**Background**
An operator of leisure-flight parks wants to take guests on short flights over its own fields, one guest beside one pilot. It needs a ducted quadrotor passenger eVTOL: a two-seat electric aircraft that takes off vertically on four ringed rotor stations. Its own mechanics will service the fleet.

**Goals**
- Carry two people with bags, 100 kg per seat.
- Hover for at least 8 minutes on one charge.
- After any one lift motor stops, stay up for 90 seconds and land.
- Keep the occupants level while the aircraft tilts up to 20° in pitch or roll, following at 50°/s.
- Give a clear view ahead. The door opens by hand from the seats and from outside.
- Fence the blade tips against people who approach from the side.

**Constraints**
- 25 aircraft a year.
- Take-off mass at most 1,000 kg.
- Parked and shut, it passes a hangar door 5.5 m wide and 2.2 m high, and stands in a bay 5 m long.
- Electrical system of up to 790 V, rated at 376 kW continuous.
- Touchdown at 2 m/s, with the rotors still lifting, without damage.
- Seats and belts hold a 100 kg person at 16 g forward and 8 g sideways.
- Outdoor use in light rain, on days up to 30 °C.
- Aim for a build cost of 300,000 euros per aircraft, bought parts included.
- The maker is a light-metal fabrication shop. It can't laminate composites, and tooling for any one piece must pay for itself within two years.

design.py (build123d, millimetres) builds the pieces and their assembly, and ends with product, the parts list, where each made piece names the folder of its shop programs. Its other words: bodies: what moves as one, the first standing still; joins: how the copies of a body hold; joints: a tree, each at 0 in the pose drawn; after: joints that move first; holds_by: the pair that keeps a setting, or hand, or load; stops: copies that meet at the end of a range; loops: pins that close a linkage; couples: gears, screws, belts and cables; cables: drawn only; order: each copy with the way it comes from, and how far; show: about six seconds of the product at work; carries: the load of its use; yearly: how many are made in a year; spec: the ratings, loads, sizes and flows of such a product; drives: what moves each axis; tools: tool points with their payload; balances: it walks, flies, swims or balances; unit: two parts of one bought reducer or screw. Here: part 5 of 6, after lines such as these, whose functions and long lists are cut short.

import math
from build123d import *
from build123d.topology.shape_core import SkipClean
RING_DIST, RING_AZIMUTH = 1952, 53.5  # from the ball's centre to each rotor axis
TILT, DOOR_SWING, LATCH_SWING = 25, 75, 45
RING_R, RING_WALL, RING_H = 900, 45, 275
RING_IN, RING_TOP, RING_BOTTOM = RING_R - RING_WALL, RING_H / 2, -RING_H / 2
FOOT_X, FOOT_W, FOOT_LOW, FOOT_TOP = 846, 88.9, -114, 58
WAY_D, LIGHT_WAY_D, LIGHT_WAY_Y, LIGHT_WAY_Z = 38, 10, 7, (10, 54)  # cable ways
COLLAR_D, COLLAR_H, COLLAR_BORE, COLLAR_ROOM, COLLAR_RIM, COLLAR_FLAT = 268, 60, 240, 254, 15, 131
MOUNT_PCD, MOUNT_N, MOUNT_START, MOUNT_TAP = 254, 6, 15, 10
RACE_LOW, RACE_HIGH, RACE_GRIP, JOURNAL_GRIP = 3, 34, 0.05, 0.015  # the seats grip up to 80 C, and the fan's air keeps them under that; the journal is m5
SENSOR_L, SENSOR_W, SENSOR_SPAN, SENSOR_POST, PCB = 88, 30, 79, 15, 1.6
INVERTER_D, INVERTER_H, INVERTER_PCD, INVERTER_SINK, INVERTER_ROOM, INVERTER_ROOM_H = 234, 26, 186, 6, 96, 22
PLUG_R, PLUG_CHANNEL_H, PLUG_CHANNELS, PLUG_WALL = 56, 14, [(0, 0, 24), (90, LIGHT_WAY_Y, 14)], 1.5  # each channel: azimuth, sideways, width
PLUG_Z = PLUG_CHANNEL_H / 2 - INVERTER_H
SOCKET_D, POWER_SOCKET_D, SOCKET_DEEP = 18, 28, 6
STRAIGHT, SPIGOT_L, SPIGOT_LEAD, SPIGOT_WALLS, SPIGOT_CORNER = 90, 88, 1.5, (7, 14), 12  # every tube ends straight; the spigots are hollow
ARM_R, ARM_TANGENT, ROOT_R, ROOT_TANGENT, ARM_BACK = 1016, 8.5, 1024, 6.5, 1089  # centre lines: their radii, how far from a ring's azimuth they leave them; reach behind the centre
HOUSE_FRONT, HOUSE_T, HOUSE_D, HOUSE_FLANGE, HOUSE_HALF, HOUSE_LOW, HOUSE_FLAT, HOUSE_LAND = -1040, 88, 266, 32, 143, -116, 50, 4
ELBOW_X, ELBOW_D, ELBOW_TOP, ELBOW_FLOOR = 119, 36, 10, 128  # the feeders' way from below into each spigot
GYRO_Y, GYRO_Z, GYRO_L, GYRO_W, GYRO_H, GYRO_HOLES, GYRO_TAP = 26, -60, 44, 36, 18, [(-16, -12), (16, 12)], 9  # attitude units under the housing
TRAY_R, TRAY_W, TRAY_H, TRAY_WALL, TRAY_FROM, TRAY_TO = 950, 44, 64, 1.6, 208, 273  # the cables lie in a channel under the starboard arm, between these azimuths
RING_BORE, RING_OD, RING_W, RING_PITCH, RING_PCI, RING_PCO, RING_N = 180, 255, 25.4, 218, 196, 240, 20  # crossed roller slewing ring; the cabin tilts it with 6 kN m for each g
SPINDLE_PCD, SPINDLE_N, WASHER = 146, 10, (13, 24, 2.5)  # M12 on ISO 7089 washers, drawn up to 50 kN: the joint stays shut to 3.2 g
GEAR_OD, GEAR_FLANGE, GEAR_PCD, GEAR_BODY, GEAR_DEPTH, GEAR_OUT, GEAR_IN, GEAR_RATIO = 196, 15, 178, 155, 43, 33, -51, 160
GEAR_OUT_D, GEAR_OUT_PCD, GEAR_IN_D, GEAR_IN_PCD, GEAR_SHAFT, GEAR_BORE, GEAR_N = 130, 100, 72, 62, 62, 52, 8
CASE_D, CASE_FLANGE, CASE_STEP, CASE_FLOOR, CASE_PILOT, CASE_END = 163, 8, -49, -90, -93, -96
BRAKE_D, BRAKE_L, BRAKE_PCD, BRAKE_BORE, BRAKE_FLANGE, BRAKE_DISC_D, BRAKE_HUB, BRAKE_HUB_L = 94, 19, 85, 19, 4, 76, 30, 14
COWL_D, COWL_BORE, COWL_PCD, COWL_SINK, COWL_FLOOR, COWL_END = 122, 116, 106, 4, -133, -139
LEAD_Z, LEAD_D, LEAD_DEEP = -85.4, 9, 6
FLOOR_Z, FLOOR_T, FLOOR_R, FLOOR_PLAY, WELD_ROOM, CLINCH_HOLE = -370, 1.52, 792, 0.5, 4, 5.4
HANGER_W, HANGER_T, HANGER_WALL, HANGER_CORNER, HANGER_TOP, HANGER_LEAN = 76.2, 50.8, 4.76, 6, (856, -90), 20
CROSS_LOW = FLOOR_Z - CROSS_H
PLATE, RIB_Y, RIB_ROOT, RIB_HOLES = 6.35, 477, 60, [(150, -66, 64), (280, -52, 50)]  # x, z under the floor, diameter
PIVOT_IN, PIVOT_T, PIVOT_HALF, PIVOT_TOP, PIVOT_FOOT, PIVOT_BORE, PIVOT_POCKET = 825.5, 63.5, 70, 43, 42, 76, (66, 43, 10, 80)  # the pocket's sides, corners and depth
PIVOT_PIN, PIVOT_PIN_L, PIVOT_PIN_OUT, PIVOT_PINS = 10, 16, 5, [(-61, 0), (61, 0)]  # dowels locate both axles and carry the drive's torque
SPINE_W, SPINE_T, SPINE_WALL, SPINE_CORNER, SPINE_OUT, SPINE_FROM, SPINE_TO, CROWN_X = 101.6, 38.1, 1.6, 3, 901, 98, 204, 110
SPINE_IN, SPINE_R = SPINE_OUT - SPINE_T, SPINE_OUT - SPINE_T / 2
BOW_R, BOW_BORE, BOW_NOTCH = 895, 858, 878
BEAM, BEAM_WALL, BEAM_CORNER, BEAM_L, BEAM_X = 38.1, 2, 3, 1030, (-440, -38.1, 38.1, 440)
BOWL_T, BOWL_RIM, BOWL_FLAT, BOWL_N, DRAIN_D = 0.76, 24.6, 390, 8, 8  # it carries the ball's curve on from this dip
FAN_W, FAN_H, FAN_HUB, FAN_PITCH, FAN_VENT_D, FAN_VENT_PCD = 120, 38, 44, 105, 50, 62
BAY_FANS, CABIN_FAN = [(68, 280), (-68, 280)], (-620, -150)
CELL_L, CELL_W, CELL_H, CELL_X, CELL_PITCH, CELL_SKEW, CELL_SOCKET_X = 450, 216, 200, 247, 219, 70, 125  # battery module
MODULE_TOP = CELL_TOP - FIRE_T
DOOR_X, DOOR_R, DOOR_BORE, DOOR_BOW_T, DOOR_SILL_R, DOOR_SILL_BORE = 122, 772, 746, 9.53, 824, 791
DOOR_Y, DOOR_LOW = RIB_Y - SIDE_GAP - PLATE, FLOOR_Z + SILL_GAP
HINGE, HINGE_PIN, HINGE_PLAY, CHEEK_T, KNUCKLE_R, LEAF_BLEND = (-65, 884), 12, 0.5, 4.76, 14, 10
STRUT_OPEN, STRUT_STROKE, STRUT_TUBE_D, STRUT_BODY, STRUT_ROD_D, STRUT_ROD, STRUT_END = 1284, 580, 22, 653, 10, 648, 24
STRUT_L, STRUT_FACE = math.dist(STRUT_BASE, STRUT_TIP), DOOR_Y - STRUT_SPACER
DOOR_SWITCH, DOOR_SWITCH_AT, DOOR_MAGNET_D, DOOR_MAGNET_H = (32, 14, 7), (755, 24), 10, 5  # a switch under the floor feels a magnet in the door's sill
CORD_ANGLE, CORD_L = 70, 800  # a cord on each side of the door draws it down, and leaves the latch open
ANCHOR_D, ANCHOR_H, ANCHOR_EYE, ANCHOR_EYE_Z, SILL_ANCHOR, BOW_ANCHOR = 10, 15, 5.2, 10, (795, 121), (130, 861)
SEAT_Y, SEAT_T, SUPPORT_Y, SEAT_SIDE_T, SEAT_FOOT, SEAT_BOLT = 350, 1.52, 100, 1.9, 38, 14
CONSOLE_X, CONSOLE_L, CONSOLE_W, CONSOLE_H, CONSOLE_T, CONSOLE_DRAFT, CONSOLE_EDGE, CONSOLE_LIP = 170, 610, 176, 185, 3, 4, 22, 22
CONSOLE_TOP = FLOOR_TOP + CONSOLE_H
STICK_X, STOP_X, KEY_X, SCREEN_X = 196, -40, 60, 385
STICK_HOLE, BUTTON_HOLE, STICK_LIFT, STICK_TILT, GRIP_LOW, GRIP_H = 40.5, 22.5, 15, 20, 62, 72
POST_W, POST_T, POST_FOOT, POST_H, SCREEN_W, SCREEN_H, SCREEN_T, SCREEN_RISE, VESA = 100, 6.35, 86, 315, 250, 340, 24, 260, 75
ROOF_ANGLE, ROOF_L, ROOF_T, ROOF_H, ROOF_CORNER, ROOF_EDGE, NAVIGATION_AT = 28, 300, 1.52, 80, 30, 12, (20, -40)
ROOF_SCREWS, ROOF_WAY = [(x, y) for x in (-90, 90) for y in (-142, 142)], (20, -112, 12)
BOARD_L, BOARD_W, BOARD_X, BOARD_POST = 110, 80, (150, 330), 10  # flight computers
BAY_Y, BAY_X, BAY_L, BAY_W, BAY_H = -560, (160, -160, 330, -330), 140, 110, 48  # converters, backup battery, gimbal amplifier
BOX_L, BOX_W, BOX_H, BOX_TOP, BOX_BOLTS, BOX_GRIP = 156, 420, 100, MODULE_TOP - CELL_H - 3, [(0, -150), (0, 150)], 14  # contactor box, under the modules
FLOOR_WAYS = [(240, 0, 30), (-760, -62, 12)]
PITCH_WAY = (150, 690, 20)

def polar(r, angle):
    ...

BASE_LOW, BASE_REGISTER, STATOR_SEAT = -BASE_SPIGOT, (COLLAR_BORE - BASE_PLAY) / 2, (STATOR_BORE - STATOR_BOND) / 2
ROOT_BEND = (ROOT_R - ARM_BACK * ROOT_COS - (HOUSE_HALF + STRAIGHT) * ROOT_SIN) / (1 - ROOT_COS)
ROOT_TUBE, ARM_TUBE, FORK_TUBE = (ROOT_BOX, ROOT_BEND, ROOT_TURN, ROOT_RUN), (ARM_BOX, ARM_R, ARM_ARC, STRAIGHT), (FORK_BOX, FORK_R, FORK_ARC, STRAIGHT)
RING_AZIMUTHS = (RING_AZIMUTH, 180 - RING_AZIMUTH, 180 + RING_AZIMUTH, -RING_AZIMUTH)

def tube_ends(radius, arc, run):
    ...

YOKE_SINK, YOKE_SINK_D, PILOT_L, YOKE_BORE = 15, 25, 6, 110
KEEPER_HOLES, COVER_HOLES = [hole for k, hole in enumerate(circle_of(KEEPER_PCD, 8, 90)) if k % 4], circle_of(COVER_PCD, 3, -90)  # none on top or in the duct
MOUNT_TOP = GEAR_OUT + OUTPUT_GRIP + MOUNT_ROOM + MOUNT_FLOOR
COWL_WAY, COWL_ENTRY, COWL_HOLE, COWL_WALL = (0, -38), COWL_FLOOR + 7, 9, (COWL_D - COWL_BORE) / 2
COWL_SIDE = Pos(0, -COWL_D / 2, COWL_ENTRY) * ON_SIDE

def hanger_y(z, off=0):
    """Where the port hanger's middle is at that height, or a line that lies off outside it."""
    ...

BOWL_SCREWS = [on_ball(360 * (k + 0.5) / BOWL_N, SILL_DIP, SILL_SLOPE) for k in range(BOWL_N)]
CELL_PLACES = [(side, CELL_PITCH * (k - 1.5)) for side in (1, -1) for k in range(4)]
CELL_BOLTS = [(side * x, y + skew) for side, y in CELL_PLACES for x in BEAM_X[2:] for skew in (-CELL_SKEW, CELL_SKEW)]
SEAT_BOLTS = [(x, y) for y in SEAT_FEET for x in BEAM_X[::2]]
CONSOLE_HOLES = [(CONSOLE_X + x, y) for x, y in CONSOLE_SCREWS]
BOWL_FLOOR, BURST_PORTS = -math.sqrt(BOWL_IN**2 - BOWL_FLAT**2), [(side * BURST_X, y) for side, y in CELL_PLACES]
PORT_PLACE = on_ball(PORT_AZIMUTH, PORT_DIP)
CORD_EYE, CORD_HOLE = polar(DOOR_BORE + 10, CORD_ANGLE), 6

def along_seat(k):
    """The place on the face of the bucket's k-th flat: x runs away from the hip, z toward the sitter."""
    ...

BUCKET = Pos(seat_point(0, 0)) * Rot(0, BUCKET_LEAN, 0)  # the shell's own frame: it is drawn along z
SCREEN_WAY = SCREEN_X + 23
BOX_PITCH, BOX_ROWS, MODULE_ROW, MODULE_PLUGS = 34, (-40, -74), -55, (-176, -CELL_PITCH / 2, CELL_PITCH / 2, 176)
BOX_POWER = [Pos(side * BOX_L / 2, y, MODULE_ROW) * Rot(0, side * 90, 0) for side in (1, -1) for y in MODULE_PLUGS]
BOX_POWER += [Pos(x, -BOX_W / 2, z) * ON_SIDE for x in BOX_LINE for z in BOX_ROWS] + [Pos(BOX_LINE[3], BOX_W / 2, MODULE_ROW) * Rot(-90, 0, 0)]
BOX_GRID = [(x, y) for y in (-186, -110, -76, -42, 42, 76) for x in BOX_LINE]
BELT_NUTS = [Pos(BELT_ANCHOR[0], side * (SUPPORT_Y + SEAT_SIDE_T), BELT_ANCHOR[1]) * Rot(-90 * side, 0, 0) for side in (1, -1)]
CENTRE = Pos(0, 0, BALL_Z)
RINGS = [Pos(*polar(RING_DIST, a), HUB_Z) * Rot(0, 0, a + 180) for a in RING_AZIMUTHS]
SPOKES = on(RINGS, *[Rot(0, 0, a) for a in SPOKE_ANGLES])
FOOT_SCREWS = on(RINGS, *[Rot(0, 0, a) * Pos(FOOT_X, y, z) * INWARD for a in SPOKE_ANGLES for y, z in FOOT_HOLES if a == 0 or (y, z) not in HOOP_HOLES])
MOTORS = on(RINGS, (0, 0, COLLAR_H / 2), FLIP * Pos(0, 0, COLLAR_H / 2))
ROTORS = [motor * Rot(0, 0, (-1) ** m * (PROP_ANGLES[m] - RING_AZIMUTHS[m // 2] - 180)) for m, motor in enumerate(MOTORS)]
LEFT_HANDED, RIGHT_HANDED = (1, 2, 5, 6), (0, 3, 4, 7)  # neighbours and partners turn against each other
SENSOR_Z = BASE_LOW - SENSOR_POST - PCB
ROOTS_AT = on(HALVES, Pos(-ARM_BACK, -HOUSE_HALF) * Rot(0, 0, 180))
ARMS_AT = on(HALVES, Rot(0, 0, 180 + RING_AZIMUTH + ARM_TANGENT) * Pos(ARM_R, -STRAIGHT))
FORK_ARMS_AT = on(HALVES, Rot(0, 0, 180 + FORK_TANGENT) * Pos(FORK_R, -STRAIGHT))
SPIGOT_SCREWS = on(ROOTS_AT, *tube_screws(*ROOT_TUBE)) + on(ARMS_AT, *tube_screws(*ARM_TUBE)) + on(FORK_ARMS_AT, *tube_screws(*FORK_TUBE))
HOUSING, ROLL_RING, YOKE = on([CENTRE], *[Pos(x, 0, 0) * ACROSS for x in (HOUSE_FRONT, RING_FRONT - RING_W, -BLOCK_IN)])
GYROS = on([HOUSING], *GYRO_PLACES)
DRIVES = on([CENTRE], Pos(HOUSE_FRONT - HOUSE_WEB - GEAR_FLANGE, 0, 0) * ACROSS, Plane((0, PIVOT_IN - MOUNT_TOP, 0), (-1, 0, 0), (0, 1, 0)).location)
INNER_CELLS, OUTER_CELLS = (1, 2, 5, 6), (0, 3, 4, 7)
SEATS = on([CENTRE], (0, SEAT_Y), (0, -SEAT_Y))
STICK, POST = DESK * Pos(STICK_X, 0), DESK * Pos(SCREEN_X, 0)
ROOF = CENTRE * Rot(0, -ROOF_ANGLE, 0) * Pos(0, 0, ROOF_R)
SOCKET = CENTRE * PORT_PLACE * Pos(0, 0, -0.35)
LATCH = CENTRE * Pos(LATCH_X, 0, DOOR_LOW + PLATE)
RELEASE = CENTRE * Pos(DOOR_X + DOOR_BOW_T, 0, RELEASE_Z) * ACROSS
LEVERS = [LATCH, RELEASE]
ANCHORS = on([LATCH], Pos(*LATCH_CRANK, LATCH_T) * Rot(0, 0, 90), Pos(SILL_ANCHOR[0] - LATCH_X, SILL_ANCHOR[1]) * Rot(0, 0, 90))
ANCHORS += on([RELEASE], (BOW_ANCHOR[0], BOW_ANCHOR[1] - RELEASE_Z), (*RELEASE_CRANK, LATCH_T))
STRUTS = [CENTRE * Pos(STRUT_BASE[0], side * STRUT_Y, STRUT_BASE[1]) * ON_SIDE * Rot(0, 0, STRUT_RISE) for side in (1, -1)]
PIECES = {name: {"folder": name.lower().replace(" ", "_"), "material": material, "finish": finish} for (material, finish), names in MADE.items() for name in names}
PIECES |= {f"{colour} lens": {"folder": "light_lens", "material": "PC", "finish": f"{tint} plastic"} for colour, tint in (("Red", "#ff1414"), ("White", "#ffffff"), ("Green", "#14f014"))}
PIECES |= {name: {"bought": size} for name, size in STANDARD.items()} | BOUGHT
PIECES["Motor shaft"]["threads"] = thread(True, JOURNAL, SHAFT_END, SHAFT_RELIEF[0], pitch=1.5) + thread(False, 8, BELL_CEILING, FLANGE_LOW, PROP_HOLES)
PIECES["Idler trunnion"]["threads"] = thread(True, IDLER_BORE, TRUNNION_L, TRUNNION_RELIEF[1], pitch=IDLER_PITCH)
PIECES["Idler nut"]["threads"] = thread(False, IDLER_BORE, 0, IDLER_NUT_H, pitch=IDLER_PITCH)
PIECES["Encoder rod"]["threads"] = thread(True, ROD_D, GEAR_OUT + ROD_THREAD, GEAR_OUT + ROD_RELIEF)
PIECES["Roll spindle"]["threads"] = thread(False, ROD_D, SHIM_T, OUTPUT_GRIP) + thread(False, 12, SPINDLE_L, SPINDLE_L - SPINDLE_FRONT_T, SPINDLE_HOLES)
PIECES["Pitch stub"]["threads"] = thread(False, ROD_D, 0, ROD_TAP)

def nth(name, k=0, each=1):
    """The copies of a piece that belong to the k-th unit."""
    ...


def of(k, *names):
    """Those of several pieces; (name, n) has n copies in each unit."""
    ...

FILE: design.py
def join(kind, ones, others):
    return [[a, b, kind] for a in ones for b in others]


def pairs(kind, ones, others):
    return [[a, b, kind] for a, b in zip(ones, others)]


def point(place, at=(0, 0, 0)):
    return [round(v, 3) for v in (place * Pos(*at)).position]


def way_of(place, along=(0, 0, 1)):
    return [round(v, 6) for v in (place * Pos(*along)).position - place.position]


LENSES = ["Red lens-1", "White lens-1", "White lens-2", "Green lens-1"]
PROPELLERS = [f"Left propeller-{LEFT_HANDED.index(m) + 1}" if m in LEFT_HANDED else f"Right propeller-{RIGHT_HANDED.index(m) + 1}" for m in range(8)]
ROTOR_NAMES = [f"{corner} {level} rotor" for corner in ("front port", "rear port", "rear starboard", "front starboard") for level in ("upper", "lower")]
AXES, SIDE_NAMES = ("roll", "pitch"), ("port", "starboard")
ARMS, ROOTS, FORK_ARMS = nth("Side arm", 0, 2), nth("Arm root", 0, 2), nth("Fork arm", 0, 2)
FRONT_FITTINGS, REAR_FITTINGS = nth("Front ring fitting", 0, 2), nth("Rear ring fitting", 0, 2)
BEAMS, FLOORS = of(0, "Seat beam", "Floor beam") + of(1, "Seat beam", "Floor beam"), ["Front floor-1", "Rear floor-1"]
RIBS, JAMBS, CHEEKS, DOOR_SIDES = nth("Floor rib", 0, 4), nth("Door jamb", 0, 2), nth("Hinge cheek", 0, 2), nth("Door side", 0, 2)
REAR_PANES, BOLTS = ["Port rear pane-1", "Starboard rear pane-1"], len(CELL_BOLTS)
UNITS = ["Gimbal amplifier-1", "Converter-1", "Backup battery-1", "Converter-2"]
DRIVE_FIXED = ("Reducer housing", ("Reducer screw", GEAR_N), "Drive case", "Gimbal stator", "Gimbal winding", "Brake body", ("Brake screw", 3), "Brake cowl", "Cowl grommet", ("Short spacer", 2), ("Cowl board screw", 2),
               ("Cowl screw", 3))
BODIES = {
    "frame": ["Roll housing-1"],
    **{name: of(m, "Lift rotor", "Motor bell", "Fan lid", "Motor shaft", ("Drive pin", 2), ("Motor bearing inner ring", 2), "Shaft nut", "Magnet holder", "Encoder magnet", "Crush plate", ("Propeller bolt", 6))
       + [PROPELLERS[m]] for m, name in enumerate(ROTOR_NAMES)},
    "fork": nth("Roll bearing screw", 1, RING_N) + nth("Encoder magnet", 4, 2) + nth("Spigot screw", 2, 8) + FORK_ARMS + of(
        0, "Roll bearing inner ring", "Roll spindle", "Spindle shim", "Fork yoke", ("Yoke washer", SPINDLE_N), ("Yoke bolt", SPINDLE_N), "Cable channel", ("Channel strap", 4),
        "Drive fork end", "Idler fork end", "Idler cover", ("Cover screw", 3), "Idler bearing outer ring", "Pitch stub", "Bearing keeper", ("Keeper screw", len(KEEPER_HOLES)), "Stub bolt", ("Reducer output", 2),
        ("Output screw", 2 * GEAR_N), ("Encoder rod", 2)),
    **{f"{axis} rotor": of(k, "Reducer input", "Gimbal rotor", "Drive shaft", ("Input screw", 6), "Brake key", "Brake disc") for k, axis in enumerate(AXES)},
    "cabin": RIBS + BEAMS + FLOORS + JAMBS + CHEEKS + REAR_PANES + UNITS + of(1, *DRIVE_FIXED) + ["Encoder board-10"] + of(
        0, "Idler bearing inner ring", "Idler trunnion", "Idler nut", "Pitch mount", ("Pivot pin", 4), ("Pivot bolt", 8), "Cross beam", ("Hanger", 2), ("Pivot block", 2), "Pivot cover", "Box strap",
        "Spine", "Spine foot", "Hinge well", "Crown bow", ("Strut boss", 2), "Floor ring", "Keel bar", ("Floor stringer", 4), ("Step bar", 2), ("Seat nut", 8), ("Bowl nut", BOWL_N), ("Clinch nut", 12),
        ("Board standoff", 8), ("Flight computer", 2), ("Board screw", 8), ("Battery module", 8), "Contactor box", ("Box screw", 2), ("Beam sleeve", BOLTS), ("Module bolt", BOLTS),
        "Navigation unit", ("Unit screw", 10), "Overhead lid", "Overhead box", ("Overhead screw", 4), "Bowl", ("Bowl pad", BOWL_N), ("Bowl washer", BOWL_N), ("Bowl screw", BOWL_N),
        ("Fan", 2), "Cabin fan", "Cabin duct", ("Fan screw", 6), "Charge socket", "Socket nut", ("Fire sheet", 2), ("Burst duct", 4), ("Short burst duct", 4), ("Crush block", 2),
        ("Seat shell", 2), ("Left seat side", 2), ("Right seat side", 2), ("Seat brace", 2), ("Foot block", 8), ("Seat cushion", 2), ("Back cushion", 2), ("Head cushion", 2),
        ("Belt nut", 4), ("Harness", 2), ("Belt bolt", 4), ("Seat bolt", 8), "Console", ("Console screw", 8), "Display post", "Post backing", ("Post screw", 4), "Display", ("Display screw", 4),
        "Emergency stop", "Key switch", ("Button nut", 2), "Stick base", "Stick nut", ("Side pane", 2), "Hinge pin", "Hinge circlip", ("Strut screw", 2), "Striker", "Door switch",
        "Console grommet", "Rear grommet", "Drive grommet", "Lid grommet"),
    "door": DOOR_SIDES + nth("Strut screw", 1, 2) + ["Cable anchor-2", "Cable anchor-3"] + of(
        0, "Door pane", "Door bead", ("Door lip", 2), ("Side seal", 2), "Door bow", "Crown seal", "Door sill", "Sill seal", "Hinge leaf", ("Strut spacer", 2), ("Latch bush", 2),
        ("Latch spring washer", 2), ("Latch screw", 2), "Latch stop", "Door magnet"),
    "latch": of(0, "Door latch", "Latch knob", "Cable anchor"),
    "release": ["Release lever-1", "Latch knob-2", "Cable anchor-4"],
    **{f"{side} gas spring {part}": nth(f"Gas spring {part}", k) for k, side in enumerate(SIDE_NAMES) for part in ("tube", "rod")},
    "stick": ["Stick lever-1"],
    "grip": of(0, "Stick plunger", "Stick grip", "Grip pin"),
}


def spokes_of(k):
    return of(k, "Spoke", ("Side spoke", 2))


def ring_joins(k):
    skins, (plus, minus) = of(k, "Inner root skin", "Inner tip skin", "Outer root skin", "Outer tip skin"), nth("Side hard point", k, 2)
    return (join("glue", skins, of(k, ("Ring lip", 2), "Ring foam") + [plus, minus]) + join("glue", skins[::2], of(k, "Root hard point", "Root foam"))
            + join("glue", nth("Ring lip", k, 2), nth("Root hard point", k)) + join("glue", nth("Light strip", k), [skins[3], LENSES[k]])
            + join("weld", spokes_of(k), nth("Hub collar", k)) + pairs("weld", spokes_of(k), nth("Spoke foot", k, 3))
            + join("glue", of(k, "Outer hoop leaf", "Inner hoop leaf"), of(k, "Hoop core", ("Hoop block", 2))))


def motor_joins(m):
    return (pairs("glue", of(m, "Lift stator", "Lift rotor", "Motor bell", "Magnet holder", "Encoder magnet"), of(m, "Motor base", "Motor bell", "Motor shaft", "Motor shaft", "Magnet holder"))
            + join("press", of(m, ("Motor bearing outer ring", 2), "Clock pin"), nth("Motor base", m)) + join("press", of(m, ("Motor bearing inner ring", 2), ("Drive pin", 2)), nth("Motor shaft", m)))


def drive_joins(k):
    return (pairs("glue", of(k, "Gimbal stator", "Gimbal rotor", "Encoder rod"), of(k, "Drive case", "Drive shaft") + nth("Encoder magnet", 8 + k)) + join("press", nth("Brake key", k), nth("Drive shaft", k))
            + join("snap", nth("Cowl grommet", k), nth("Brake cowl", k)))

def side_joins(k):
    jamb, cheek, rear, seat, sides = nth("Door jamb", k), nth("Hinge cheek", k), REAR_PANES[k : k + 1], nth("Seat shell", k), of(k, "Left seat side", "Right seat side")
    return (join("glue", ["Roll housing-1", REAR_FITTINGS[k]], nth("Arm root", k)) + join("glue", [REAR_FITTINGS[k], FRONT_FITTINGS[k]], nth("Side arm", k))
            + join("glue", ["Fork yoke-1", ("Drive fork end-1", "Idler fork end-1")[k]], nth("Fork arm", k))
            + join("weld", ["Cross beam-1", *nth("Pivot block", k)], nth("Hanger", k)) + join("weld", ["Cross beam-1", "Floor ring-1", *BEAMS[2 - 2 * k : 4 - 2 * k]], nth("Floor rib", k, 2))
            + join("weld", ["Keel bar-1", RIBS[k]], nth("Step bar", k)) + join("weld", of(0, "Floor ring", "Crown bow") + nth("Strut boss", k), jamb) + join("weld", of(0, "Spine", "Hinge well", "Crown bow"), cheek)
            + join("glue", of(0, "Spine", "Crown bow", "Floor ring") + cheek, rear) + join("glue", ["Floor ring-1"] + jamb + rear, nth("Side pane", k))
            + join("weld", sides, seat + nth("Seat brace", k)) + join("weld", nth("Seat brace", k), seat) + pairs("crimp", nth("Belt nut", k, 2), sides)
            + join("glue", of(k, "Seat cushion", "Back cushion", "Head cushion"), seat) + join("weld", of(0, "Door bow", "Door sill"), nth("Door side", k))
            + pairs("weld", nth("Door lip", k), nth("Door side", k)) + pairs("glue", ["Door bead-1"] + nth("Side seal", k), of(k, "Door side", "Door lip")))


# Spiders, cabin frame, seats and door are TIG-welded in jigs from finished pieces, and are coated after; the spiders are first aged for 8 hours at 175 C, the others are used as welded.
# Horseshoe and fork are bonded with toughened, gap-filling epoxy paste, on bare, etched spigots.
# The propellers' screws have a nylon patch and are torqued again with the seasons; every other screw is set with threadlocker, which is not drawn
JOINS = [
    *[j for k in range(4) for j in ring_joins(k)], *[j for m in range(8) for j in motor_joins(m)], *[j for k in range(2) for j in drive_joins(k) + side_joins(k)],
    ["Tail beacon-1", "Brake cowl-1", "glue"], *join("tie", nth("Channel strap", 0, 4), ["Fork arm-2", "Cable channel-1"]),
    ["Idler bearing outer ring-1", "Idler fork end-1", "press"], ["Idler bearing inner ring-1", "Idler trunnion-1", "press"],
    *join("press", nth("Pivot pin", 0, 2), ["Pitch mount-1"]), *join("press", nth("Pivot pin", 1, 2), ["Idler trunnion-1"]),
    *join("weld", BEAMS[1:3] + ["Box strap-1"], ["Cross beam-1"]), *join("weld", of(0, "Spine foot", "Overhead lid"), ["Spine-1"]), ["Spine foot-1", "Floor ring-1", "weld"], ["Hinge well-1", "Crown bow-1", "weld"],
    *join("weld", [BEAMS[3], "Floor ring-1"], ["Keel bar-1"]), *join("weld", nth("Floor stringer", 0, 4), BEAMS[2:]), ["Hinge leaf-1", "Door bow-1", "weld"],
    *join("glue", FLOORS, of(0, "Floor ring", "Cross beam")), *join("glue", FLOORS[1:], BEAMS[:2]), *join("glue", FLOORS[:1], BEAMS[2:] + of(0, ("Floor stringer", 4), ("Step bar", 2), "Keel bar")),
    *[[nut, BEAMS[BEAM_X.index(x)], "crimp"] for nut, (x, y) in zip(nth("Seat nut", 0, 8), SEAT_BOLTS)], *join("crimp", nth("Bowl nut", 0, BOWL_N), ["Floor ring-1"]),
    *pairs("glue", nth("Bowl pad", 0, BOWL_N), nth("Bowl nut", 0, BOWL_N)), *join("press", nth("Board standoff", 0, 8), FLOORS[:1]),
    *pairs("press", nth("Clinch nut", 0, 12), [FLOORS[x < 0] for x, y in CONSOLE_HOLES] + ["Overhead lid-1"] * len(ROOF_SCREWS)),
    *pairs("glue", of(0, ("Burst duct", 4), ("Short burst duct", 4)), [f"Battery module-{k + 1}" for k in INNER_CELLS + OUTER_CELLS]),
    ["Cabin duct-1", "Cabin fan-1", "glue"], *join("glue", nth("Crush block", 0, 2), ["Bowl-1"]), ["Grip pin-1", "Stick plunger-1", "press"], ["Grip pin-1", "Stick grip-1", "press"],
    *join("glue", of(0, "Door pane", "Door bow", "Door sill"), ["Door bead-1"]), ["Sill seal-1", "Door sill-1", "glue"], ["Door magnet-1", "Door sill-1", "glue"], ["Door switch-1", "Front floor-1", "glue"], ["Crown seal-1", "Door bow-1", "glue"], ["Hinge circlip-1", "Hinge pin-1", "snap"],
    *pairs("snap", of(0, "Console grommet", "Rear grommet", "Drive grommet", "Lid grommet"), of(0, "Front floor", "Rear floor", "Front floor", "Overhead lid")),
]


# ================================================================ order of assembly
def put(copies, place, along=(0, 0, 1), travel=150):
    """One step: the copies come from that side of the place."""
    return {"put": copies, "from": way_of(place, along), "travel": travel}


def path(copies, place, *moves):
    return {"put": copies, "path": [way_of(place, move) for move in moves]}


def group(name, first, *steps):
    return {"group": name, "steps": [{"put": first}, *steps]}


ABOVE, BELOW, AHEAD, ASTERN, PORT, STARBOARD = (0, 0, 1), (0, 0, -1), (1, 0, 0), (-1, 0, 0), (0, 1, 0), (0, -1, 0)


def motor_order(m):
    at, (lower, upper) = ROTORS[m], [[f"Motor bearing {ring} ring-{2 * m + n}" for ring in ("outer", "inner")] for n in (1, 2)]
    return [
        group(f"bell {m + 1}", nth("Motor bell", m), put(nth("Lift rotor", m), at, BELOW)),
        group(f"shaft {m + 1}", nth("Motor shaft", m), put(nth("Drive pin", m, 2), at), put([f"@bell {m + 1}"], at)),
        group(f"motor {m + 1}", nth("Motor base", m), put(lower, at, BELOW), put(nth("Clock pin", m), at, BELOW), put(upper, at), put(of(m, "Lift stator", "Lift winding"), at), put([f"@shaft {m + 1}"], at),
              *[put(of(m, name), at, BELOW, 80) for name in ("Shaft nut", "Magnet holder", "Encoder magnet", ("Long spacer", 2), "Encoder board", ("Encoder screw", 2), "Inverter", ("Inverter screw", 3))]),
    ]


def ring_order(k):
    at, (lower, upper) = RINGS[k], nth("Ring lip", k, 2)
    spokes = list(zip(SPOKES[3 * k : 3 * k + 3], spokes_of(k), nth("Spoke foot", k, 3), of(k, "Root hard point", ("Side hard point", 2))))
    screws = nth("Foot screw", k, len(FOOT_SCREWS) // len(RINGS))
    screws = [screws[:6], screws[6:8] + nth("Hoop screw", 2 * k, 4), screws[8:] + nth("Hoop screw", 2 * k + 1, 4)]
    steps = [*[put(nth(name, k), at, travel=300) for name in ("Ring foam", "Root hard point", "Root foam")], *[put([hard], place, AHEAD) for place, _, _, hard in spokes[1:]],
             put(nth("Inner root skin", k), at, travel=300), put(nth("Inner tip skin", k), at, travel=300),
             put(nth("Outer root skin", k), at, AHEAD, 1000), put(nth("Outer tip skin", k), at, ASTERN, 1000), put([upper], at),
             put([f"@spider {k + 1}"], at, travel=350), put([f"@hoop {k + 1}"], at, BELOW, 250),
             *[path(copies, place, (-90, 0, 0), (0, 150, 0), (0, 0, 400)) for copies, (place, *_) in zip(screws, spokes)],
             put(nth("Light strip", k), at), put([LENSES[k]], at)]
    hoop = group(f"hoop {k + 1}", nth("Outer hoop leaf", k), *[put(of(k, layer), at, travel=1100) for layer in ("Hoop core", ("Hoop block", 2), "Inner hoop leaf")])
    return [hoop, group(f"spider {k + 1}", nth("Hub collar", k), *[put([copy], place, AHEAD) for place, *copies, _ in spokes for copy in copies]), group(f"ring {k + 1}", [lower], *steps),
            put([f"@ring {k + 1}"], at, ASTERN, 400), put(nth("Lug bolt", k, 4), at, AHEAD, 100)]


def drive_order(k, output):
    """The drive is built aside up to its brake, with the part that the reducer turns if that goes in with it."""
    at, name = DRIVES[k], AXES[k]
    return [
        group(f"{name} stator", nth("Drive case", k), put(of(k, "Gimbal stator", "Gimbal winding"), at)),
        group(f"{name} cowl", nth("Brake cowl", k), put(nth("Cowl grommet", k), at * COWL_SIDE, travel=30), put(nth("Short spacer", k, 2), at), put(nth("Encoder board", 8 + k), at), put(nth("Cowl board screw", k, 2), at)),
        group(f"{name} drive", of(k, "Reducer housing", "Reducer output", "Reducer input"), *output, *[put(of(k, part), at, BELOW) for part in ("Drive shaft", ("Input screw", 6), "Gimbal rotor")],
              put([f"@{name} stator"], at, BELOW), put(nth("Brake key", k), at, AHEAD), put(of(k, "Brake body", "Brake disc"), at, BELOW), put(nth("Brake screw", k, 3), at, BELOW)),
    ]


def drive_end(k, *out):
    """Rod, magnet and cowl go on along the axis, after those moves."""
    return [path(copies, DRIVES[k], (0, 0, -500), *out) for copies in (nth("Encoder rod", k), nth("Encoder magnet", 8 + k), [f"@{AXES[k]} cowl"], nth("Cowl screw", k, 3))]


def tube_order(tube, place, line, block, first):
    """A tube goes on its first spigot and the next block into its other end; first counts the screws before its own."""
    near, far = (place * end for end in tube_ends(*line[1:]))
    screws = [put([f"Spigot screw-{k + 1}"], SPIGOT_SCREWS[k], travel=40) for k in range(first, first + 4)]
    return [put([tube], near), put([block], far, BELOW), *screws]


def sides(name, way=PORT, travel=150):
    """The port copy comes from that way, the starboard copy from its mirror image."""
    return [put(nth(name, k), CENTRE, (way[0], side * way[1], way[2]), travel) for k, side in enumerate((1, -1))]


def singly(way, travel, *names):
    return [put(of(0, name), CENTRE, way, travel) for name in names]


def seat_order(k):
    """The seat is built on the bench, and comes in through the doorway."""
    inward = (0, SEAT_Y * (2 * k - 1), 0)
    return [
        group(f"seat {k + 1}", nth("Seat shell", k), put(nth("Left seat side", k), BUCKET, BELOW), put(nth("Right seat side", k), BUCKET, BELOW), put(nth("Seat brace", k), CENTRE, BELOW),
              *[put(nth("Belt nut", 2 * k + n), nut, travel=60) for n, nut in enumerate(BELT_NUTS)], *[put(nth(name, k), along_seat(n)) for n, name in ((2, "Head cushion"), (1, "Back cushion"), (0, "Seat cushion"))],
              {"put": nth("Harness", k), "in_place": "threaded"}, *[put(nth("Belt bolt", 2 * k + n), nut, travel=60) for n, nut in enumerate(BELT_NUTS)]),
        path([f"@seat {k + 1}"], CENTRE, (0, 0, 60), (0, 130 * (2 * k - 1), 0), (1600, 0, 0)),
        *[path(nth(name, 4 * k + n) + nth(name, 4 * k + n + 2), CENTRE, (0, 0, 80), (along, 0, 0), inward, (1700, 0, 0)) for name in ("Foot block", "Seat bolt") for n, along in enumerate((-130, 300))],
    ]


def lever_order(k, lever):
    return [put(copies, LEVERS[k], travel=60) for copies in ([lever], *[nth(name, k) for name in ("Latch spring washer", "Latch bush", "Latch screw")], nth("Cable anchor", k, 2))]


ORDER = [
    {"put": ["Roll housing-1"]},
    *[step for k in range(2) for step in tube_order(ROOTS[k], ROOTS_AT[k], ROOT_TUBE, REAR_FITTINGS[k], 4 * k) + tube_order(ARMS[k], ARMS_AT[k], ARM_TUBE, FRONT_FITTINGS[k], 8 + 4 * k)],
    *singly(BELOW, 60, ("Attitude unit", 2), ("Attitude screw", 4)),
    *[step for k in range(4) for step in ring_order(k)],
    # roll axis and fork
    put(of(0, "Roll bearing outer ring", "Roll bearing inner ring"), ROLL_RING), put(nth("Roll bearing screw", 0, RING_N), ROLL_RING), put(["Roll spindle-1"], ROLL_RING),
    put(nth("Roll bearing screw", 1, RING_N), ROLL_RING), *drive_order(0, [put(["Spindle shim-1"], ROLL_RING)]), put(["@roll drive"], ROLL_RING, BELOW), put(nth("Reducer screw", 0, GEAR_N), ROLL_RING, BELOW),
    put(nth("Output screw", 0, GEAR_N), ROLL_RING), *drive_end(0), put(["Tail beacon-1"], ROLL_RING, BELOW),
    group("idler", of(0, "Idler bearing outer ring", "Idler bearing inner ring"), *singly(PORT, 60, "Bearing keeper", "Idler trunnion"), put(nth("Pivot pin", 1, 2), CENTRE, PORT),
          *singly(STARBOARD, 40, "Idler nut")),
    group("fork", ["Fork yoke-1"], *[step for k, end in enumerate(("Drive fork end-1", "Idler fork end-1")) for step in tube_order(FORK_ARMS[k], FORK_ARMS_AT[k], FORK_TUBE, end, 16 + 4 * k)],
          put(["@idler"], CENTRE, PORT), *singly(STARBOARD, 100, ("Keeper screw", len(KEEPER_HOLES)))),
    path(["@fork"], CENTRE, (PILOT_L + 2, 0, 0), (0, 0, 300)), put(nth("Yoke washer", 0, SPINDLE_N), YOKE), put(nth("Yoke bolt", 0, SPINDLE_N), YOKE),
    # cabin: the frame is welded whole before anything else goes on it; bowl and modules come from below, with the craft on trestles
    group("mount", ["Pitch mount-1"], put(nth("Pivot pin", 0, 2), CENTRE, PORT)),
    group("door", ["Door bow-1"], *sides("Door side"), *singly(BELOW, 100, "Door sill"), *singly(ASTERN, 150, "Hinge leaf"), *sides("Door lip"), *sides("Side seal"),
          *singly(BELOW, 100, "Sill seal", "Door magnet"), *singly(BELOW, 40, "Crown seal"), *singly(ABOVE, 60, "Latch stop"), *lever_order(0, "Door latch-1"), *singly(ABOVE, 60, "Latch knob"),
          *lever_order(1, "Release lever-1"), put(["Latch knob-2"], RELEASE, BELOW, 60)),
    group("cabin", ["Cross beam-1"], put(BEAMS[1:3], CENTRE), put(RIBS, CENTRE, BELOW), put(BEAMS[::3], CENTRE), *singly(BELOW, 100, "Box strap"),
          *singly(ABOVE, 100, ("Floor stringer", 4), "Keel bar", ("Step bar", 2), "Floor ring"), *sides("Hanger", (0, *polar(1, 90 - HANGER_LEAN)), 300),
          *singly(ABOVE, 100, ("Pivot block", 2), "Spine foot", "Spine", ("Door jamb", 2), "Crown bow"), *singly(PORT, 150, "Hinge well"), *sides("Hinge cheek"),
          put(["Overhead lid-1"], ROOF, BELOW), *sides("Strut boss", STARBOARD),
          *singly(ABOVE, 150, ("Seat nut", 8), ("Beam sleeve", BOLTS)), *[put(nth(name, k), place) for name in ("Bowl nut", "Bowl pad") for k, place in enumerate(BOWL_SCREWS)],
          *[path([floor], CENTRE, (0, 0, 230), (-aft, 0, 0), (0, 1800, 0)) for floor, aft in zip(FLOORS, (835, 40))], *singly(BELOW, 150, ("Clinch nut", 8), ("Board standoff", 8)),
          put(["@mount"], CENTRE, STARBOARD), put(nth("Pivot bolt", 0, 4), CENTRE, PORT), *singly(BELOW, 150, "Console grommet", "Rear grommet", "Drive grommet", "Door switch", "Cabin fan"),
          put(nth("Fan screw", 2, 2), CENTRE, travel=60), *singly(BELOW, 300, ("Fire sheet", 2), ("Battery module", 8), "Contactor box", ("Box screw", 2)), put(UNITS, CENTRE, BELOW),
          *singly(ABOVE, 100, ("Module bolt", BOLTS), ("Unit screw", 8)), put(nth("Clinch nut", 2, 4), ROOF), put(of(0, "Lid grommet", "Navigation unit"), ROOF, BELOW), put(nth("Unit screw", 4, 2), ROOF),
          *[put(of(0, name), ROOF, BELOW) for name in ("Overhead box", ("Overhead screw", 4))],
          put(["@door"], CENTRE, (1, 0, 0.3), 900), *singly(PORT, 200, "Hinge pin"), *singly(STARBOARD, 60, "Hinge circlip"), *singly(ABOVE, 100, "Striker"),
          put(REAR_PANES[:1], CENTRE, PORT, 900), put(REAR_PANES[1:], CENTRE, STARBOARD, 900), *sides("Side pane", PORT, 500)),
    # what goes inside comes through the doorway, which is glazed last
    path(["@cabin"], CENTRE, (0, 2 * PIVOT_PIN_OUT, 0), (0, 0, 1000)), *[path(copies, CENTRE, (0, 600, 0), (1400, 0, 0)) for copies in (["Pivot cover-1"], nth("Pivot bolt", 1, 4))],
    *drive_order(1, [put(["Pitch stub-1"], DRIVES[1]), put(nth("Output screw", 1, GEAR_N), DRIVES[1])]),
    *[path(copies, CENTRE, (0, -600, 0), (1400, 0, 0)) for copies in (["@pitch drive"], nth("Reducer screw", 1, GEAR_N))], *singly(ABOVE, 150, "Stub bolt"), *drive_end(1, (-1400, 0, 0)),
    # the cables are laid; each feeder is drawn out over its collar and plugged, and slides back as the motor is let in; the channel and the idler are closed
    *[step for m in range(8) for step in (*motor_order(m), put([f"@motor {m + 1}"], MOTORS[m], travel=250), put(nth("Motor screw", m, MOUNT_N), MOTORS[m]))],
    *singly(BELOW, 100, "Cable channel"), {"put": nth("Channel strap", 0, 4), "in_place": "tied"},
    *[path(of(0, name), CENTRE, (0, -10, 0), (0, 0, 300)) for name in ("Idler cover", ("Cover screw", 3))],
    *seat_order(0), *seat_order(1),
    *[path(of(0, name), CENTRE, (0, 0, 60), (1300, 0, 0)) for name in (("Flight computer", 2), ("Board screw", 8))],
    group("console", ["Console-1"], *singly(BELOW, 200, "Post backing"), *singly(ABOVE, 100, "Display post", ("Post screw", 4), "Emergency stop", "Key switch"), put(of(0, "Stick base", "Stick lever", "Stick plunger"), CENTRE),
          *singly(ABOVE, 100, "Stick grip"), *singly(STARBOARD, 40, "Grip pin"), *singly(BELOW, 200, ("Button nut", 2), "Stick nut"), *singly(ASTERN, 60, "Display"), *singly(AHEAD, 100, ("Display screw", 4))),
    path(["@console"], CENTRE, (0, 0, 60), (1300, 0, 0)), path(nth("Console screw", 0, 8), CENTRE, (0, 0, 700), (1300, 0, 0)),
    group("bowl", ["Bowl-1"], put(["Charge socket-1"], SOCKET), put(["Socket nut-1"], SOCKET, BELOW), *singly(ABOVE, 100, ("Fan", 2), ("Crush block", 2)), *singly(BELOW, 60, ("Fan screw", 4))),
    *singly(BELOW, 100, ("Burst duct", 4), ("Short burst duct", 4), "Cabin duct"), put(["@bowl"], CENTRE, BELOW, 400), *[put(nth(name, k), place, travel=60) for k, place in enumerate(BOWL_SCREWS) for name in ("Bowl washer", "Bowl screw")],
    *[path(copies, CENTRE, (0, 60 * (2 * k - 1), 0), (1000, 0, 0)) for k in range(2)
      for copies in (nth("Strut spacer", k), of(k, "Gas spring tube", "Gas spring rod"), nth("Strut screw", k) + nth("Strut screw", k + 2))],
    group("door pane", ["Door pane-1"], {"put": ["Door bead-1"], "in_place": "wound"}), put(["@door pane"], CENTRE, AHEAD, 900),
    # the propellers come last
    *[put(copies, MOTORS[m], travel=120) for m in range(8) for copies in (nth("Fan lid", m), [PROPELLERS[m]], nth("Crush plate", m), nth("Propeller bolt", m, 6))],
]


# ================================================================ cables
# They are tied every 200 and wear a sleeve where they cross a bare edge; ties, sleeves and plugs are not drawn
def run(body, corners, d, place=CENTRE, radius=None):
    """A cable's points along straight lines whose corners are rounded."""
    points, radius = [(place * Pos(*p)).position for p in corners], radius or 3.2 * d
    ways = [(b - a).normalized() for a, b in zip(points, points[1:])]
    stops = [(points[0], ways[0])]
    for corner, u, v in zip(points[1:], ways, ways[1:]):
        half = math.radians(u.get_angle(v)) / 2
        stops += [(corner - u * radius * math.tan(half), u), (corner + (v - u).normalized() * radius * (1 / math.cos(half) - 1), (u + v).normalized()), (corner + v * radius * math.tan(half), v)]
    stops.append((points[-1], ways[-1]))
    return [[body, [round(c, 2) for c in p], [round(c, 4) for c in u]] for k, (p, u) in enumerate(stops) if not k or (p - stops[k - 1][0]).length > 1]


def round_way(body, radius, azimuths, z, centre=(0, 0)):
    """Its points clockwise along a rolled tube."""
    places = [CENTRE * Pos(*centre) * Rot(0, 0, a) for a in azimuths]
    return [[body, point(place, (radius, 0, z)), way_of(place, STARBOARD)] for place in places]


def mirrored(through, side):
    return [[body, [p[0], side * p[1], p[2]], [u[0], side * u[1], u[2]]] for body, p, u in through]


def cable(d, through, finish="black rubber"):
    return {"d": d, "finish": finish, "through": through}


def lead(body, d, corners, place=CENTRE, finish="black rubber"):
    return cable(d, run(body, corners, d, place), finish)


POWER_D, LANE, THIN_LANE, ORANGE = 13, 7, -17.5, "#e8641b rubber"  # the feeders lie in two layers, a lane to each side of their middle, and the thin leads in a third
HANGER_LANE, AXLE_LANE, IDLER_LANE, IDLER_TURN, TIER, SAG = -5, 16, 954, -31.5, -73, -300  # that middle in the hanger, the trunnion and the fork; heights under the fork, and in the hanging loop
BOX_LOW, BAY_LOW, CELL_LOW = BOX_TOP - BOX_H + SOCKET_DEEP, FLOOR_Z - BAY_H + SOCKET_DEEP, MODULE_TOP - CELL_H + SOCKET_DEEP
MODULE_LEVEL, OVER_MODULES, BESIDE_MODULES = BOX_TOP + MODULE_ROW, FLOOR_Z - 32, -457
BOX_PLUGS = [point(Pos(0, 0, BOX_TOP) * place, (0, 0, -SOCKET_DEEP)) for place in BOX_POWER]


def from_box(socket, y):
    """Down from a socket under the contactor box to its row's own level, and along to y."""
    x0, y0 = BOX_GRID[socket]
    level = BOX_LOW - 36 - 10 * (socket // 4)
    return [(x0, y0, BOX_LOW), (x0, y0, level), (x0, y, level)]


def to_the_fork(d, start, x, layer, level):
    """Up the starboard hanger, through the trunnion and down into the channel, in the lane x of that layer."""
    mouth, top = [(x, -hanger_y(z, HANGER_LANE - layer), z) for z in (CROSS_LOW - 30, HANGER_TOP[1])]
    axle, lane = AXLE_LANE + layer, -IDLER_LANE - layer
    cabin = run("cabin", [*start, mouth, top, (x, top[1], axle), (x, top[1] - 3.2 * d - 2, axle)], d)
    down = run("fork", [(x, -907, axle), (x, lane, axle), (x, lane, IDLER_TURN)], d, radius=axle - IDLER_TURN - 1)
    aft = run("fork", [(x, lane, IDLER_TURN), (x, lane, level), (x + level - IDLER_TURN, lane, level)], d, radius=IDLER_TURN - level)
    return cabin + down[1:-1] + aft[1:] + round_way("fork", -lane, [258, 247, 234, 221, TRAY_FROM], level)


def loop(x, y, low):
    """The lowest point of a hanging loop between fork and frame."""
    return [["frame", point(CENTRE, (x, y, low)), way_of(Rot(0, 0, 20), PORT)]]


def feeder(m):
    """From the contactor box through the pitch axis, under the fork, round a hanging loop, and through housing, horseshoe and a spoke to an inverter."""
    ring, lower = divmod(m, 2)
    side, front = 1 if ring < 2 else -1, ring in (0, 3)
    tier, layer, step = 2 + lower if side > 0 else 1 - lower, -LANE if front else LANE, -LANE if lower else LANE
    plug, back, z = BOX_PLUGS[8 + 2 * tier + front], -ARM_BACK - layer, 1.07 * step
    fork = to_the_fork(POWER_D, [plug, (plug[0], -440, plug[2])], LANE * (2 * tier - 3), layer, TIER - 2 * LANE * tier) + loop(-1020 - 1.2 * layer, -230, SAG - 2.5 * LANE * tier)
    frame = run("frame", [(back, ELBOW_X - step, -170), (back, ELBOW_X - step, step - LANE), (back, HOUSE_HALF + STRAIGHT, step - LANE)], POWER_D, radius=48.6 + step)
    past, rear = z + 2 * step * front, CENTRE * Rot(0, 0, RING_AZIMUTHS[1])
    frame += round_way("frame", ROOT_BEND + layer, [165, 150], step - LANE, (ROOT_BEND - ARM_BACK, HOUSE_HALF + STRAIGHT)) + run("frame", [(1004, 230, past), (1013, 150, past)], POWER_D, rear)
    frame += (run("frame", [(1021, 0, past), (1021, -40, past)], POWER_D, rear) + round_way("frame", ARM_R, [116, 104], past) + round_way("frame", ARM_R, [90, 76, 63], z)) * front
    frame += run("frame", [(ARM_R + 3, 60, z), (ARM_R + 3, 0, z), (RING_DIST - FOOT_X, 0, z)], POWER_D, CENTRE * Rot(0, 0, RING_AZIMUTHS[not front]))
    spoke = [(x, 0, high) for x, high in ((FOOT_X - RING_WALL, abs(z) - COLLAR_H / 2), (260, abs(z) - COLLAR_H / 2), (180, BASE_LOW + PLUG_Z), (PLUG_R, BASE_LOW + PLUG_Z))]
    return cable(POWER_D, fork + mirrored(frame, side) + run("frame", spoke, POWER_D, MOTORS[m]), ORANGE)


def frame_lead(d, socket, end):
    """The same way to the roll housing."""
    x, level = 11 * (socket - 1.5), TIER - 11 * socket
    return cable(d, to_the_fork(d, from_box(socket, -440), x, THIN_LANE, level) + loop(-1020 - 1.4 * THIN_LANE, -225, level - TIER + SAG) + end)


def module_lead(k):
    (side, y), plug = CELL_PLACES[k], BOX_PLUGS[k]
    x = side * CELL_SOCKET_X
    return lead("cabin", POWER_D, [(x, y, CELL_LOW), (x, y, MODULE_LEVEL), *[(x, plug[1], MODULE_LEVEL)] * (k in OUTER_CELLS), plug], finish=ORANGE)


def bay_link(d, x0, x1, y, z):
    return lead("cabin", d, [(x0, OUT_ROW, BAY_LOW), (x0, y, z), (x1, y, z), (x1, OUT_ROW, BAY_LOW)])


def box_link(d, socket, x, y, finish="black rubber"):
    """From the contactor box, out from under the feeders, to a unit in the starboard bay."""
    start = from_box(socket, -250 - 30 * (abs(BOX_GRID[socket][0]) < BOX_PITCH))
    return lead("cabin", d, [*start, (x / 2, start[2][1] - 110, start[2][2]), (x, y, -560), (x, y, BAY_LOW)], finish=finish)


def console_lead(d, socket, x, *end):
    """Up beside the modules, over them, and into the console."""
    return lead("cabin", d, [*from_box(socket, -440 + 10 * (socket % 4)), (x, BESIDE_MODULES, -700), (x, BESIDE_MODULES, OVER_MODULES), (x, 0, OVER_MODULES), *end])


def aft_lead(socket, y):
    """From the contactor box between crush block and burst duct to behind the modules."""
    start = from_box(socket, 0)
    return [*start[:2], (y + 160, -40, start[1][2]), (y + 160, y, start[1][2]), (-330, y, -690), (y - 210, y, -620)]


def pitch_lead(d, socket, x, at, end):
    """From the amplifier under the modules to the pitch drive, which it enters at that height on its axis."""
    y = PIVOT_IN - MOUNT_TOP + at
    return lead("cabin", d, [(*socket, BAY_LOW), (*socket, -590), (x, -440, -700), (x, 440, -700), (x, PITCH_WAY[1], -520), (x, PITCH_WAY[1], FLOOR_Z + 70), (0, y, -170), (0, y, -end)])


def release_cable():
    """A push-pull cable, clipped along the door's sill, side and bow."""
    eyes = [point(CENTRE.inverse() * anchor, (0, 0, ANCHOR_EYE_Z)) for anchor in ANCHORS]
    sill = [(x, y, eyes[1][2]) for x, y in ((789, 175), (735, 330), (672, 440))]
    side = [(x, DOOR_Y - 5, z) for x, z in (polar(DOOR_BORE + 12, a) for a in range(-22, 75, 12))]
    bow = [(eyes[2][0], *polar(BOW_BORE + 12, a)) for a in (62, 70, 78)]
    return cable(5, [["latch", point(CENTRE, eyes[0]), way_of(LATCH, PORT)], *run("door", [eyes[1], *sill, *side, *bow, eyes[2]], 5, radius=45), ["release", point(CENTRE, eyes[3]), way_of(RELEASE, ASTERN)]])


IN_ROW, OUT_ROW, BOARD_TOP, DESK_LOW = BAY_Y + 25, BAY_Y - 25, FLOOR_Z + BOARD_POST + PCB, CONSOLE_TOP - CONSOLE_T - 45
LEVELS = [FLOOR_Z + z for z in (35, 55, 70, 80, 90, 100)]  # in the console
CABLES = [
    *[feeder(m) for m in range(8)], *[module_lead(k) for k in range(8)],
    lead("cabin", POWER_D, [point(PORT_PLACE, (0, 0, -35)), point(PORT_PLACE, (0, 0, -85)), (110, 500, MODULE_LEVEL), (BOX_PLUGS[-1][0], 400, MODULE_LEVEL), BOX_PLUGS[-1]], finish=ORANGE),
    lead("cabin", 4, [*from_box(23, 110), (60, 200, -740), (90, 480, -720), point(PORT_PLACE, (14, 0, -65)), point(PORT_PLACE, (14, 0, -35))]),
    # starboard bay: the converters' supply and their 28 V; the roll motor and its encoder, the amplifier's bus and safe torque off; 28 V from the battery; 28 V to the battery and the amplifier
    box_link(8, 4, BAY_X[3] + 45, IN_ROW, ORANGE), box_link(8, 5, BAY_X[1] + 45, IN_ROW, ORANGE), box_link(8, 8, BAY_X[3], IN_ROW), box_link(8, 9, BAY_X[1], IN_ROW),
    box_link(8, 6, BAY_X[0] - 45, IN_ROW), box_link(5, 10, BAY_X[0] + 45, IN_ROW), box_link(5, 7, BAY_X[0], IN_ROW), box_link(8, 11, BAY_X[2] - 45, IN_ROW),
    bay_link(8, BAY_X[1] + 45, BAY_X[2], OUT_ROW - 12, -532), bay_link(8, BAY_X[3] + 45, BAY_X[2] + 45, OUT_ROW - 12, -542), bay_link(8, BAY_X[0] + 45, BAY_X[2] - 45, OUT_ROW, -470),
    # fans
    *[lead("cabin", 3, [*from_box(socket, 140), *[(x, y - ahead, BOWL_FLOOR + FAN_H / 2) for ahead in (FAN_W / 2 + 30, FAN_W / 2)]]) for socket, (x, y) in zip((22, 21), BAY_FANS)],
    lead("cabin", 3, [*aft_lead(17, -298), (-520, CABIN_FAN[1], -520), (-520, CABIN_FAN[1], FLOOR_Z - FAN_H / 2), (CABIN_FAN[0] + FAN_W / 2, CABIN_FAN[1], FLOOR_Z - FAN_H / 2)]),
    # gimbal drives: motor, then encoder and brake; the two attitude units
    frame_lead(8, 0, run("frame", [(0, -200, LEAD_Z), (0, LEAD_DEEP - COWL_D / 2, LEAD_Z)], 8, DRIVES[0])),
    frame_lead(5, 1, run("frame", [(0, -200, COWL_ENTRY), (0, -SENSOR_W / 2, COWL_ENTRY)], 5, DRIVES[0])),
    *[frame_lead(4, 3 - k, run("frame", [(0, 0, 90), (0, 0, GYRO_H - SOCKET_DEEP)], 4, gyro)) for k, gyro in enumerate(GYROS)],
    pitch_lead(8, (BAY_X[0] - 45, OUT_ROW), PITCH_WAY[0] - 3, LEAD_Z, COWL_D / 2 - LEAD_DEEP), pitch_lead(5, (BAY_X[0], OUT_ROW), PITCH_WAY[0] + 5, COWL_ENTRY, SENSOR_W / 2),
    *[lead(body, 2, [(-20, SENSOR_W / 2, COWL_ENTRY), (-20, 30, COWL_ENTRY), (-20, 30, CASE_END - BRAKE_L)], drive) for body, drive in zip(("frame", "cabin"), DRIVES)],
    lead("frame", 2, [(20, -SENSOR_W / 2, COWL_ENTRY), (10, COWL_WAY[1] + 10, COWL_ENTRY + 3), (*COWL_WAY, COWL_ENTRY + 3), (*COWL_WAY, COWL_END)], DRIVES[0]),
    # in each hub: encoder, light
    *[lead("frame", 2.5, [(20, SENSOR_W / 2, SENSOR_Z + 3), (20, math.sqrt(INVERTER_ROOM**2 / 4 - 20**2), SENSOR_Z + 3)], motor) for motor in MOTORS],
    *[lead("frame", 5, [(-LIGHT_WAY_Y, r, z) for r, z in ((PLUG_R - SOCKET_DEEP, LIGHT_WAY_Z[0]), (RING_IN + 8, LIGHT_WAY_Z[0]), (RING_R - 9, LIGHT_WAY_Z[1]), (RING_R, LIGHT_WAY_Z[1]))], ring) for ring in RINGS],
    # console: supply and buses of each computer, the two channels of stop and key, stick, display, navigation unit
    *[console_lead(6, 12 + k, x, (x, 0, LEVELS[1]), (end, 0, LEVELS[1]), (end, 0, BOARD_TOP)) for k, (x, end) in enumerate(((232, BOARD_X[0] + 40), (239, BOARD_X[1] - 45)))],
    *[console_lead(4, 14 + k, 245 + 5 * k, (245 + 5 * k, 0, LEVELS[0]), (180, 50 * side, LEVELS[2]), (STOP_X - 5, 5 * side, LEVELS[2]), (STOP_X - 5, 5 * side, DESK_LOW)) for k, side in enumerate((1, -1))],
    *[lead("cabin", 4, [(KEY_X - 5, y, DESK_LOW), (KEY_X - 5, y, LEVELS[5]), (STOP_X + 5, y, LEVELS[5]), (STOP_X + 5, y, DESK_LOW)]) for y in (5, -5)],
    lead("cabin", 4, [(BOARD_X[0] - 45, 0, BOARD_TOP), (BOARD_X[0] - 45, 0, LEVELS[3]), (KEY_X + 5, 5, LEVELS[3]), (KEY_X + 5, 5, DESK_LOW)]),

    lead("cabin", 4, [(BOARD_X[1] + 45, 0, BOARD_TOP), (BOARD_X[1] + 45, 0, LEVELS[5]), (300, -45, LEVELS[5]), (130, -45, LEVELS[5]), (KEY_X + 5, -5, LEVELS[5]), (KEY_X + 5, -5, DESK_LOW)]),
    *[lead("cabin", 4, [(x, side * 30, BOARD_TOP), (x, side * 30, LEVELS[3]), (STICK_X, side * 8, LEVELS[3]), (STICK_X, side * 8, CONSOLE_TOP - 70)]) for x, side in zip(BOARD_X, (1, -1))],
    lead("cabin", 5, [(BOARD_X[1], 30, BOARD_TOP), (BOARD_X[1], 30, LEVELS[4]), (SCREEN_WAY, 0, LEVELS[4]), (SCREEN_WAY, 0, CONSOLE_TOP + 40), (SCREEN_WAY, 70, CONSOLE_TOP + 40), (SCREEN_X - 15, 70, CONSOLE_TOP + 40),
                      (SCREEN_X - 15, 70, CONSOLE_TOP + SCREEN_RISE - SCREEN_H / 2)]),
    lead("cabin", 5, [*aft_lead(16, -282), (-520, FLOOR_WAYS[1][1], -600), (*FLOOR_WAYS[1][:2], FLOOR_Z - 60), (*FLOOR_WAYS[1][:2], FLOOR_Z + 30)]
         + [(x, -SPINE_W / 2 - 3, z) for x, z in (polar(SPINE_IN + 7, a) for a in range(197, 132, -8))]
         + [point(CENTRE.inverse() * ROOF, p) for p in ((-ROOF_L / 2, -SPINE_W / 2 - 3, 9), (*ROOF_WAY[:2], 18), (*ROOF_WAY[:2], -BAY_H / 2), (ROOF_WAY[0], NAVIGATION_AT[1] - BAY_W / 2 + SOCKET_DEEP, -BAY_H / 2))]),
    # door
    lead("cabin", 3, [*[(x, DOOR_SWITCH_AT[1], z) for x, z in ((DOOR_SWITCH_AT[0] - DOOR_SWITCH[0] / 2, FLOOR_Z - DOOR_SWITCH[2] / 2), (700, FLOOR_Z - DOOR_SWITCH[2] / 2), (700, -430))],
                      (500, -BESIDE_MODULES, -430), (238, -BESIDE_MODULES, -430), (238, -BESIDE_MODULES, OVER_MODULES), (238, 9, OVER_MODULES), (238, 9, FLOOR_Z + 24),
                      (BOARD_X[1] - 45, 15, FLOOR_Z + 24), (BOARD_X[1] - 45, 15, BOARD_TOP)]),
    release_cable(), *[lead("door", 4, [(CORD_EYE[0], side * y, CORD_EYE[1] - drop) for y, drop in ((DOOR_Y + PLATE, 0), (DOOR_Y - 32, 0), (DOOR_Y - 32, CORD_L))], finish="#8f8889 fabric") for side in (1, -1)],
]

HINGE_AT, ACROSS_AXIS = point(CENTRE, (HINGE[0], 0, HINGE[1])), [0, -1, 0]
STRUT_OUT = STRUT_OPEN - STRUT_L
product = {
    "name": "Ducted quadrotor passenger eVTOL",
    "yearly": 25,
    "pieces": PIECES,
    "bodies": BODIES,
    "joins": JOINS,
    "joints": [
        *[{"name": name, "type": "hinge", "on": "frame", "moves": name, "at": point(MOTORS[m], (0, 0, RACE_HIGH)), "axis": [0, 0, 1 if m in LEFT_HANDED else -1]} for m, name in enumerate(ROTOR_NAMES)],
        {"name": "roll", "type": "hinge", "on": "frame", "moves": "fork", "at": point(ROLL_RING), "axis": [1, 0, 0], "range": [-TILT, TILT]},
        {"name": "pitch", "type": "hinge", "on": "fork", "moves": "cabin", "at": point(CENTRE), "axis": [0, 1, 0], "range": [-TILT, TILT]},
        {"name": "roll rotor", "type": "hinge", "on": "frame", "moves": "roll rotor", "at": point(DRIVES[0]), "axis": [1, 0, 0]},
        {"name": "pitch rotor", "type": "hinge", "on": "cabin", "moves": "pitch rotor", "at": point(DRIVES[1]), "axis": [0, 1, 0]},
        {"name": "door", "type": "hinge", "on": "cabin", "moves": "door", "at": HINGE_AT, "axis": ACROSS_AXIS, "range": [0, DOOR_SWING], "after": {"release": LATCH_SWING, "roll": 0, "pitch": 0},
         "holds_by": ["Gas spring tube-1", "Gas spring rod-1"]},
        {"name": "latch", "type": "hinge", "on": "door", "moves": "latch", "at": point(LATCH), "axis": [0, 0, 1], "range": [0, LATCH_SWING], "holds_by": ["Latch spring washer-1", "Door latch-1"]},
        {"name": "release", "type": "hinge", "on": "door", "moves": "release", "at": point(RELEASE), "axis": [1, 0, 0], "range": [0, LATCH_SWING], "holds_by": ["Latch spring washer-2", "Release lever-1"]},
        *[joint for side, strut in zip(SIDE_NAMES, STRUTS) for joint in (
            {"name": f"{side} gas spring swing", "type": "hinge", "on": "cabin", "moves": f"{side} gas spring rod", "at": point(strut), "axis": ACROSS_AXIS},
            {"name": f"{side} gas spring stroke", "type": "slide", "on": f"{side} gas spring rod", "moves": f"{side} gas spring tube", "at": point(strut, (STRUT_ROD, 0, 0)), "axis": way_of(strut, AHEAD),
             "range": [STRUT_OUT - STRUT_STROKE, STRUT_OUT]})],
        {"name": "stick", "type": "ball", "on": "cabin", "moves": "stick", "at": point(STICK), "axis": [0, 0, 1], "range": {way: [-STICK_TILT, STICK_TILT] for way in ("tilt", "lean", "turn")},
         "holds_by": ["Stick base-1", "Stick lever-1"]},
        {"name": "climb", "type": "slide", "on": "stick", "moves": "grip", "at": point(STICK), "axis": [0, 0, 1], "range": [-STICK_LIFT, STICK_LIFT], "holds_by": ["Stick lever-1", "Stick plunger-1"]},
    ],
    "stops": [{"joint": "door", "at": DOOR_SWING, "between": ["Hinge leaf-1", "Hinge well-1"]}, {"joint": "latch", "at": LATCH_SWING, "between": ["Door latch-1", "Latch stop-1"]},
              {"joint": "latch", "at": 0, "between": ["Door latch-1", "Striker-1"]}],
    "loops": [{"between": [f"{side} gas spring tube", "door"], "at": point(strut, (STRUT_L, 0, 0)), "axis": ACROSS_AXIS} for side, strut in zip(SIDE_NAMES, STRUTS)],
    "couples": [*[{"follows": f"{axis} rotor", "drive": axis, "ratio": ratio, "between": of(k, "Reducer input", "Reducer output"), "unit": True}
                  for k, (axis, ratio) in enumerate(zip(AXES, (-GEAR_RATIO, GEAR_RATIO)))],
                {"follows": "latch", "drive": "release", "ratio": 1, "cable": True}],
    "drives": [*[{"joint": name, "by": of(m, "Lift stator", "Lift rotor"), "rated": 150, "peak": 240, "speed": 2800 * 6, "brake": False} for m, name in enumerate(ROTOR_NAMES)],
               # The laden cabin hangs 275 under its pivots: a full tilt on the ground asks 660 N m, which is 35 A, for the seconds until the brakes hold it with 1900. In flight thrust and weight
               # lie along one line, and the drives only damp its swing. A lone pilot in the worse seat asks 420 N m of roll. The amplifier keeps the range, there are no stops.
               *[{"joint": axis, "by": of(k, "Gimbal stator", "Gimbal rotor"), "rated": 523, "peak": 1147, "speed": 60, "brake": True} for k, axis in enumerate(AXES)]],
    "tools": [{"on": f"Seat shell-{k + 1}", "at": point(seat, (-60, 0, 20)), "payload_kg": 100} for k, seat in enumerate(SEATS)],
    "balances": True,
    "carries": [{"on": [f"Seat shell-{k + 1}"], "newtons": 1000} for k in range(2)],
